Hello,

We sell accessories for pneumatic cylinders and need a swivel eye mount for the 32 mm CETOP cylinder. It bolts to the rear cap and joins a fork on the customer's machine by one pin, so the cylinder can follow a lever without bending its rod. We expect to sell 20,000 a year.

The cap is 47 mm square and the mount must not overhang it. It has a spigot 30 mm across (d11) and 4 mm high, and four M6 threads on a 32.5 mm square. The pin axis must be 20 mm from the cap face, within 0.2; existing machines are set out that way.

The fork has a 26 mm gap and is 45 mm over its ears. The ears are 22 mm wide, with noses of 11 mm radius about the pin. The floor of the slot is 12 mm from the pin axis. Total side play must be 0.2 to 0.6 mm wherever the ears cover the eye. The pin is 10 mm, and its hole must finish at 10 H9.

The cylinder has a 12 mm rod and runs at up to 10 bar, pushing and pulling. We want a factor of 3 against yield. It swings up to 40 degrees each way, once a second, in factories at -20 to +80 °C. Nobody will grease it, and it should last five million swings.

Please keep it under 60 g without its screws, since many ride on moving arms. It should cost us no more than €4 with its fixings, tooling included and spread over three years.

Our works saws, turns, mills, welds, presses and assembles. We buy from forges, extruders, plastics moulders, sheet-metal shops, platers, bearing and fastener stockists, and foundries for sand, permanent-mould and pressure casting.

Regards,
Accessories purchasing

---

## What the cylinder asks of the eye

At 10 bar (1 N/mm²) the push is π/4 × 32² = 804 N, taken as 800 N. The rod takes area from the pull: π/4 × (32² − 12²) = 691 N, taken as 690 N. The push presses the pin towards the cap; the pull draws the eye away from it.

Both neighbours are fixed, so the free space is small. The pin is 20 mm above the cap and the fork's nose reaches 11 mm back from it, so the base must stay below 9 mm. The spigot takes 4 mm of that from the other side.

## One piece or two

| Layout | Result |
|---|---|
| Steel plate with a welded eye | For a flat bridge to clear the spigot, the plate must be about 4.5 mm thick, with a 30 mm hole. Less its screw holes, a 44.5 mm square weighs about 40 g. A 16 mm sleeve around a 12 mm bore adds 18 g and the bearings 6 g: 64 g before anything bridges the hole. Too heavy. |
| Glass-filled nylon in one piece | Light and cheap, but it creeps under the screw heads at 80 °C and the clamp is lost. |
| Aluminium base and lug in one piece | About 50 g with bearings, with no joint between base and lug. Chosen. |

## Fitting the base between spigot and fork

The base is 8 mm thick. Its recess is 30 H11 and 4.5 mm deep, so the 4 mm spigot centres the mount without bottoming. That leaves 3.5 mm of metal over the recess and 1 mm between the deck and the fork's nose.

Each screw gets a 12 mm boss, which makes the base 32.5 + 12 = 44.5 mm square. After draft and edge radius, the flat on a boss is still 9.6 mm across, enough for the 9.38 mm bearing face of an M6 socket head. The screws sit beyond the corners of the lug, 7.3 mm from its rounded edge, which leaves room for an 11 mm washer.

Between the bosses, two opposite sides of the base drop to a 5 mm floor. This saves about 2 g. The step stays about 1.4 mm outside the recess; further in, only 0.5 mm would remain between floor and recess.

## The eye and its hollow root

The crown has a 10 mm radius, 2 mm clear of the fork's floor. A 12 mm bearing seat leaves 4 mm of wall on each side. In pull the stress there is 690 / (2 × 4 × 25.6) = 3.4 N/mm².

The weaker place is the 3.5 mm web around the lug. Spread over the lug's 91 mm outline, 800 N is 8.8 N/mm. At most 4.8 mm separates the flank from the recess edge, so bending gives 8.8 × 4.8 / (3.5²/6) = 21 N/mm². Against a yield strength of about 140 N/mm², that is a factor of nearly 7. In pull, each screw takes 690 / 4 = 173 N at 7.3 mm from the lug, which bends the 8 mm thick boss with 173 × 7.3 / (12 × 8²/6) = 10 N/mm².

A solid root would have 9.5 mm of metal between recess and bearing seat, in a block 20 by 26 mm: a place for shrinkage porosity. Two pockets therefore rise from the recess to 11.5 mm above the cap face. They leave outer walls of 3.3 to 3.6 mm, a rib below the pin, and about 2.9 mm to the bearing seat.

## Five million swings without grease

| Bearing | Result |
|---|---|
| Pin straight in the aluminium | Cheapest, but steel on dry aluminium galls. |
| Oil-filled sintered bronze, 16 mm outside | The eye's wall falls from 4 to 2 mm, and slow swinging builds no oil film. |
| Wrapped steel bush with bronze and PTFE | A 1 mm wall, runs dry, sold from stock. Chosen. |

Two 10 × 12 × 12 bushes, selected for walls of 0.991 to 1.000 mm, go in, one from each end. They support the pin close to both ears and lie 0.5 mm below the lug's end faces, so the fork rubs on the body and not on a bush edge. Pressure is 800 / (2 × 10 × 11.6) = 3.4 N/mm², against about 60 allowed while swinging. Sliding speed is 160 degrees a second at 5 mm radius, or 14 mm/s.

## How to make 20,000 a year for €4

| Route for the body | Result |
|---|---|
| Milled from bar | A 160 g block for a part of about 44 g, with every face cut. |
| Extruded section, sawn | Gives the lug's outline, but 9.4 mm must be milled off beside each lug end, and recess and pockets are still to cut. |
| Sand or gravity casting | Cheaper tooling, but a rougher casting, with more to cut on every face. |
| Pressure die casting | Near-finished shape. Each €10,000 of tooling costs €0.17 a piece over 60,000. Chosen. |

The lug ends are cast with stock and milled parallel to 25.6 ± 0.1 mm. Side play allows a width of 25.4 to 25.8 mm. Over the 20 mm height of the flat ends, 1 degree of draft a side would change the width by 0.70 mm. Half a degree would change it by 0.35 mm, from 25.79 mm just above the root fillet to 25.44 mm near the crown, which leaves almost nothing for a casting tolerance of about ±0.1 mm. The stock is a pad inside the rounded edges, which stay as cast. It stands 0.3 mm proud near the crown and, with 1 degree of draft, 0.65 mm at the root.

The other outside walls have 1 to 1.5 degrees, and the pockets 4. Four ejector pins push on the deck and one on the crown. Two slides core the pivot bore and form its lead-ins.

| Piece | Count | Material | Process |
|---|---|---|---|
| Body | 1 | Aluminium A380 | Die cast, machined in two set-ups, tumbled, lug coated with nickel-PTFE |
| Bush | 2 | Mild steel strip, sintered bronze, PTFE lining | Bought, selected by wall |

The first set-up cuts the seating face, recess and screw holes together. The second, on a turning table, locates on that face and those holes, mills both lug ends and reams the bearing seat 12 H7 right through. The cutter's 1 mm corner radius leaves the fillet at the lug's root. One bore puts both bushes in line, and the pin height comes from the face that meets the cap.

After tumbling, a plater coats the lug with nickel-PTFE, because the steel fork would gall its bare ends. The coat is about 0.01 mm thick and counts in the 25.6 mm. A plug keeps it out of the bearing seat, whose H7 fit it would spoil. A rubber boot keeps it off the base, where its slip under the washers would raise the screws' pull.

## Screws into soft metal

Four M6 × 20 low-head screws and 11 mm washers are packed loose. The heads are 4 mm high, since the usual 6 mm would leave the fork's ears no sure gap at 40 degrees. The screws reach 20 − 8 − 1.6 = 10.4 mm into the cap.

Torque is 5 N m, about half what is usual on steel. Each screw then pulls 5 / (0.2 × 0.006) = 4.2 kN; the four together give 17 kN against a pull of 690 N. A bare head bears on only π/4 × (9.38² − 7.4²) = 26 mm², or 160 N/mm². The washer raises that to an estimated 38 mm², or 110 N/mm². The usual torque would double this and could crush the seats, so 5 N m stands in raised letters on both side panels and is printed on the screw bag.

## Putting it together

1. Wash the body and gauge the bearing seat.
2. Support the lug and press in the first bush with a stepped mandrel, seam to the side, away from the line of thrust.
3. Turn the body and press in the second bush from the other end.
4. Pass a plug gauge through both, then pack with screws and washers.

## Check against the brief

| Target | Verdict |
|---|---|
| Within the 47 mm cap | Met: 44.5 mm square |
| Spigot and screw square | Met: 30 H11 × 4.5 deep; 7 mm holes on 32.5 |
| Pin axis at 20 ± 0.2 mm | Met in the design: 20 mm; gauge the first parts |
| Fork floor at 12 mm | Met: crown radius 10 mm |
| Side play 0.2 to 0.6 mm | Met in the design: ends milled parallel to 25.6 ± 0.1 mm leave 26 − 25.7 = 0.3 to 26 − 25.5 = 0.5 mm. Left as cast, they would give 0.21 mm at the root and 0.56 mm near the crown before any casting tolerance |
| Hole 10 H9 | Not assured: by catalogue, a stock bush in an H7 seat can finish anywhere from 9.99 to 10.06 mm, so every one is gauged after pressing. They are bought selected for walls of 0.991 to 1.000 mm: 12.000 − 2 × 1.000 = 10.000 and 12.018 − 2 × 0.991 = 10.036 mm, the limits of H9. That leaves nothing for the aluminium seat to spread under the press fit, so measure this on the first parts and raise the 0.991 to suit |
| Factor of 3 | Met for the body under the cylinder's load, by hand calculation: nearly 7 in the web in push, 14 at the bosses in pull |
| Swing of 40 degrees | Met by calculation, to be tested with the screws off centre. Heads 6 mm high would leave 0.45 mm to the ear with the screws centred and washers fitted. Screws off centre, as the holes allow 0.5 mm, take 0.5 × cos 40° = 0.38 mm, and a pin 0.2 mm low takes 0.13 mm, which is more than there is. The 4 mm heads add 2 × sin 40° = 1.29 mm, so at worst 0.45 + 1.29 − 0.38 − 0.13 = 1.2 mm remains |
| -20 to +80 °C | To be tested, mainly for screw clamp |
| Five million dry swings | To be tested, on the lug ends too, where the fork rubs on the nickel-PTFE coat; on dry aluminium, steel would gall there as in the bore. Fatigue of the body isn't shown: the web bends both ways, with 21 N/mm² in push and 690 / 800 × 21 = 18 N/mm² in pull. Before release, work this out with the notch at the recess corner and the fatigue strength of die-cast A380 |
| Under 60 g | Met: about 50 g |
| €4 at 20,000 a year | Not costed; die casting and two set-ups serve it, finished lug ends, their coat and selected bushes add to it. Before the die is ordered, add up quotes for tooling, casting, coat, bushes and fixings, and our own machining and assembly |

Three weak spots remain. The first two stay open, as the buyer hasn't been heard on them; the third follows from the brief:

- If an installer swaps the packed screws for ones with 6 mm heads, the ears meet them at about 46 degrees of swing, and sooner if the screws sit off centre. With the pin low as well, that falls within the 40 degrees: 0.45 − 0.38 − 0.13 = −0.06 mm. The screw bag must also say "4 mm heads only", and we must ask the buyer whether installers can be held to that.
- An installer who overlooks the torque mark and uses the usual 10 N m can crush the seats under the heads. The mount can then work loose on a moving arm. Wider washers are no cure, as they would ride up the root of the lug. Ask the buyer whether every installer will use a torque wrench set to 5 N m; if not, the bosses need steel sleeves to carry the clamp, which aren't in the model yet.
- With its pin at 20 mm, the mount does not replace an ISO 15552 eye, whose pin stands at 22 mm.

The model below shows the body finished, so the die also needs the stock on the seating face and the lug ends, and in the recess, screw holes and bearing seat. Bush walls and coat must be settled on the first parts, before the first delivery.

design.py (build123d, millimetres) builds the pieces and their assembly, and ends with product, the parts list, where each made piece names the folder of its shop programs. Its other words: joins: how the copies of a body hold; order: each copy with the way it comes from, and how far; stands: false if it is held, hung or bolted down; mounted: what a wall, door or bench holds; part_of: the larger machine; carries: the load of its use; yearly: how many are made in a year; spec: the ratings, loads, sizes and flows of such a product.

FILE: design.py
"""Swivel eye mount for a 32 mm CETOP pneumatic cylinder: a die-cast body and two pressed-in bushes."""
from math import cos, radians, tan

from build123d import *


# Base
SCREW_PITCH = 32.5  # ISO 15552 size 32
SCREW_HOLE = 7  # M6 clearance, ISO 273 coarse
HEAD_SINK = 7.4  # cast countersink, kept small to leave the M6 head its seat
SEAT_SINK = 9  # countersink on the cylinder's side
BOSS_D = 12  # its flat top takes the whole bearing face of an ISO 4762 M6 head
BASE_W = SCREW_PITCH + BOSS_D
BASE_T = 8
BASE_DRAFT = 1.5
PANEL_T = 5  # floor of the side panels
PANEL_INSET = 0.1  # their edge lies behind the bosses
DECK_W = 33  # between the panels; leaves a wall of 1.5 to the recess
DECK_CORNER_R = 1
EDGE_R = 1
PANEL_ROOT_R = 0.8
RECESS_BORE = 30  # H11, for the ISO 15552 size 32 spigot
RECESS_DEPTH = 4.5
RECESS_CHAMFER = 0.3

# Lug
PIN_D = 10  # ISO 15552 size 32
PIN_HEIGHT = 20  # this CETOP pattern; it does not replace an ISO 15552 eye, whose pin stands at 22
LUG_W = 25.6  # milled parallel, within 0.1; ISO 15552 size 32 eye: 26 less 0.2 to 0.6
LUG_DRAFT = 1
CROWN_R = 10
HEIGHT = PIN_HEIGHT + CROWN_R
LUG_EDGE_R = 1
ROOT_R = 1  # ends below the nose of an R11 fork
LUG_FOOT = CROWN_R / cos(radians(LUG_DRAFT)) + (PIN_HEIGHT - BASE_T) * tan(radians(LUG_DRAFT))
LUG_ENDS = [Pos(0, side * LUG_W / 2, PIN_HEIGHT) * Rot(-side * 90, 0, 0) for side in (-1, 1)]

# Coring under the lug, with a rib below the pin
POCKET_W, POCKET_L, POCKET_R = 6.5, 20, 2.5
POCKET_PITCH = 8.5
POCKET_TOP = 11.5
CORE_DRAFT = 4

# Ejector marks
MARK_D, MARK_DEPTH = 4, 0.2
MARK_PITCH = (19.5, 35.5)  # four
CROWN_MARK_D, CROWN_MARK_DEPTH = 6, 0.6

# Torque mark "5 N m": where each letter starts and its outline, counted in strokes
TORQUE_STROKE, TORQUE_RAISED = 0.6, 0.3
TORQUE_X = 19.1  # middle of the flat on a side panel
TORQUE_MARK = {
    -8: [(0, 0), (3, 0), (3, 3), (1, 3), (1, 4), (3, 4), (3, 5), (0, 5), (0, 2), (2, 2), (2, 1), (0, 1)],
    -3: [(0, 0), (1, 0), (1, 3), (3, 0), (4, 0), (4, 5), (3, 5), (3, 2), (1, 5), (0, 5)],
    3: [(0, 0), (1, 0), (1, 3), (2, 3), (2, 0), (3, 0), (3, 3), (4, 3), (4, 0), (5, 0), (5, 4), (0, 4)],
}

# Wrapped bush, ISO 3547
BUSH_SEAT = 12  # reamed H7; the bush is sold about 0.05 oversize and drawn at the seat's size
BUSH_L = 12
BUSH_SUNK = 0.5
BUSH_LEAD, SEAT_LEAD, LEAD_ANGLE = 0.6, 1, 20  # lead-ins of the bush and of its seat
BUSH_EDGE = 0.2
BUSH_SEAM = 0.2  # drawn open, but it shuts in the seat

PUSH, PULL = 800, 690  # newtons, in turn, from the cylinder at 10 bar


def body_casting():
    """The cast outside of the body, without its cores and the stock on the seating face and lug ends."""
    with BuildPart() as casting:
        # Plate that floors the side panels
        with BuildSketch():
            Rectangle(BASE_W - 2 * PANEL_INSET, SCREW_PITCH)
        extrude(amount=PANEL_T, taper=BASE_DRAFT)
        fillet(casting.edges().group_by(Axis.Z)[-1].filter_by(Axis.Y), EDGE_R)

        # Deck, and two rails that end in the corner bosses
        with BuildSketch() as deck:
            Rectangle(DECK_W, SCREW_PITCH)
            with GridLocations(0, SCREW_PITCH, 1, 2):
                SlotCenterToCenter(SCREW_PITCH, BOSS_D)
            inside_corners = deck.vertices().group_by(lambda corner: abs(corner.Y))[0]
            fillet(inside_corners, DECK_CORNER_R)
        extrude(amount=BASE_T, taper=BASE_DRAFT)
        fillet(casting.edges(Select.NEW), PANEL_ROOT_R)
        fillet(casting.edges().group_by(Axis.Z)[-1], EDGE_R)

        # Lug
        with BuildPart() as lug:
            with BuildSketch(Plane.XZ):
                with BuildLine():
                    crown = CenterArc((0, PIN_HEIGHT), CROWN_R, LUG_DRAFT, 180 - 2 * LUG_DRAFT)
                    Polyline(crown @ 1, (-LUG_FOOT, BASE_T), (LUG_FOOT, BASE_T), crown @ 0)
                make_face()
            extrude(amount=LUG_W / 2, both=True)
            front, *_, back = lug.faces().sort_by(Axis.Y)
            fillet((front.edges() + back.edges()).filter_by(Axis.X, reverse=True), LUG_EDGE_R)
        root = casting.faces().filter_by(Plane.XY).sort_by(Axis.Z)[-1].inner_wires()[0]
        fillet(root.edges(), ROOT_R)

        # Ejector marks
        with BuildSketch(Plane.XY.offset(BASE_T)):
            with GridLocations(*MARK_PITCH, 2, 2):
                Circle(MARK_D / 2)
        extrude(amount=-MARK_DEPTH, mode=Mode.SUBTRACT)
        with BuildSketch(Plane.XY.offset(HEIGHT)):
            Circle(CROWN_MARK_D / 2)
        extrude(amount=-CROWN_MARK_DEPTH, mode=Mode.SUBTRACT)

        # Torque mark, raised on both side panels and read from outside
        with BuildSketch(*(Plane(Rot(0, 0, turn) * Pos(0, -TORQUE_X, PANEL_T)) for turn in (-90, 90))):
            for start, outline in TORQUE_MARK.items():
                letter = [(x * TORQUE_STROKE, y * TORQUE_STROKE) for x, y in outline]
                with Locations((start * TORQUE_STROKE, -2.5 * TORQUE_STROKE)):
                    Polygon(*letter, align=(Align.MIN, Align.MIN))
        extrude(amount=TORQUE_RAISED)
    return casting.part


def coring():
    # Two pockets that hollow the lug's root from the recess
    with BuildPart() as pockets:
        with BuildSketch():
            with GridLocations(POCKET_PITCH, 0, 2, 1):
                RectangleRounded(POCKET_W, POCKET_L, POCKET_R)
        extrude(amount=POCKET_TOP, taper=CORE_DRAFT)
        fillet(pockets.edges().group_by(Axis.Z)[-1], EDGE_R)
    return pockets.part


def make_body():
    with BuildPart() as body:
        add(body_casting())
        add(coring(), mode=Mode.SUBTRACT)

        # Spigot recess
        with BuildSketch():
            Circle(RECESS_BORE / 2)
        extrude(amount=RECESS_DEPTH, mode=Mode.SUBTRACT)
        chamfer(body.faces().sort_by(Axis.Z)[0].inner_wires()[0].edges(), RECESS_CHAMFER)

        # Screw holes, countersunk on both sides
        for side, sink in (Pos(0, 0, BASE_T), HEAD_SINK), (Rot(180, 0, 0), SEAT_SINK):
            with Locations(side), GridLocations(SCREW_PITCH, SCREW_PITCH, 2, 2):
                CounterSinkHole(SCREW_HOLE / 2, sink / 2, BASE_T, 90)

        # Bush seat, with a cast lead-in at each mouth
        with BuildSketch(*(Plane(end).offset(-SEAT_LEAD) for end in LUG_ENDS)) as seat:
            Circle(BUSH_SEAT / 2)
        extrude(amount=2 * SEAT_LEAD, taper=-LEAD_ANGLE, mode=Mode.SUBTRACT)
        extrude(seat.sketch, amount=-LUG_W / 2, mode=Mode.SUBTRACT)
    return body.part


def make_bush():
    """Bought: steel back, sintered bronze, PTFE lining."""
    lead = BUSH_LEAD * tan(radians(LEAD_ANGLE))
    with BuildPart() as bush:
        Cylinder(BUSH_SEAT / 2, BUSH_L, align=(Align.CENTER, Align.CENTER, Align.MIN))
        back = bush.faces().filter_by(GeomType.CYLINDER)[0]
        chamfer(bush.edges().filter_by(GeomType.CIRCLE), BUSH_LEAD, lead, reference=back)
        Hole(PIN_D / 2)
        chamfer(bush.edges().filter_by(GeomType.CIRCLE).group_by(SortBy.RADIUS)[0], BUSH_EDGE)
        with Locations((0, -BUSH_SEAT / 2, BUSH_L / 2)):
            Box(BUSH_SEAM, BUSH_SEAT, BUSH_L, mode=Mode.SUBTRACT)
    return bush.part


if __name__ == "__main__":
    body, bush = make_body(), make_bush()
    pressed_in = Pos(0, 0, -BUSH_SUNK - BUSH_L) * Rot(0, 0, -90)  # seam to the side, off the line of thrust
    assembly = Compound(children=[
        Location() * body,  # Body-1
        *[end * pressed_in * bush for end in LUG_ENDS],  # Bush
    ])

product = {
    "name": "Swivel eye mount for a 32 mm CETOP pneumatic cylinder",
    "yearly": 20000,
    "part_of": "pneumatic cylinder",
    "pieces": {
        # The lug has a nickel-PTFE coat, matt grey too
        "Body": {"folder": "body", "material": "aluminium A380", "finish": "matt grey cast aluminium"},
        "Bush": {"bought": f"wrapped composite bush {PIN_D} x {BUSH_SEAT} x {BUSH_L}, wall 0.991 to 1.000", "grams": 3.1,
                 "material": "mild steel strip with sintered bronze and PTFE lining",
                 "finish": "tin-plated steel", "inside": "black plastic"},  # the lining is dark filled PTFE
    },
    "joins": [["Bush-1", "Body-1", "press"], ["Bush-2", "Body-1", "press"]],
    "order": [
        {"put": ["Body-1"]},
        {"put": ["Bush-1"], "from": [0, -1, 0], "travel": 2 * BUSH_L},
        {"put": ["Bush-2"], "from": [0, 1, 0], "travel": 2 * BUSH_L},
    ],
    "stands": False,
    "mounted": ["Body-1"],  # on the rear cap, by four low-head M6 x 20 on ISO 7092 washers at 5 N m, packed loose
    "carries": [{"on": ["Bush-1", "Bush-2"], "newtons": PUSH}],
    "spec": {
        "size": [BASE_W, BASE_W, HEIGHT],
        "grams": 50,
        # ISO in screw square, recess, pin and eye width only: the pivot height is the CETOP pattern's
        "mates": [["Body-1", "ISO mounting 32"], ["Body-1", "ISO eye 32"]],
        "loads": [{"on": copy, "newtons": force / 2, "way": [0, 0, way]}
                  for copy in ("Bush-1", "Bush-2") for force, way in ((PUSH, -1), (PULL, 1))],
    },
}
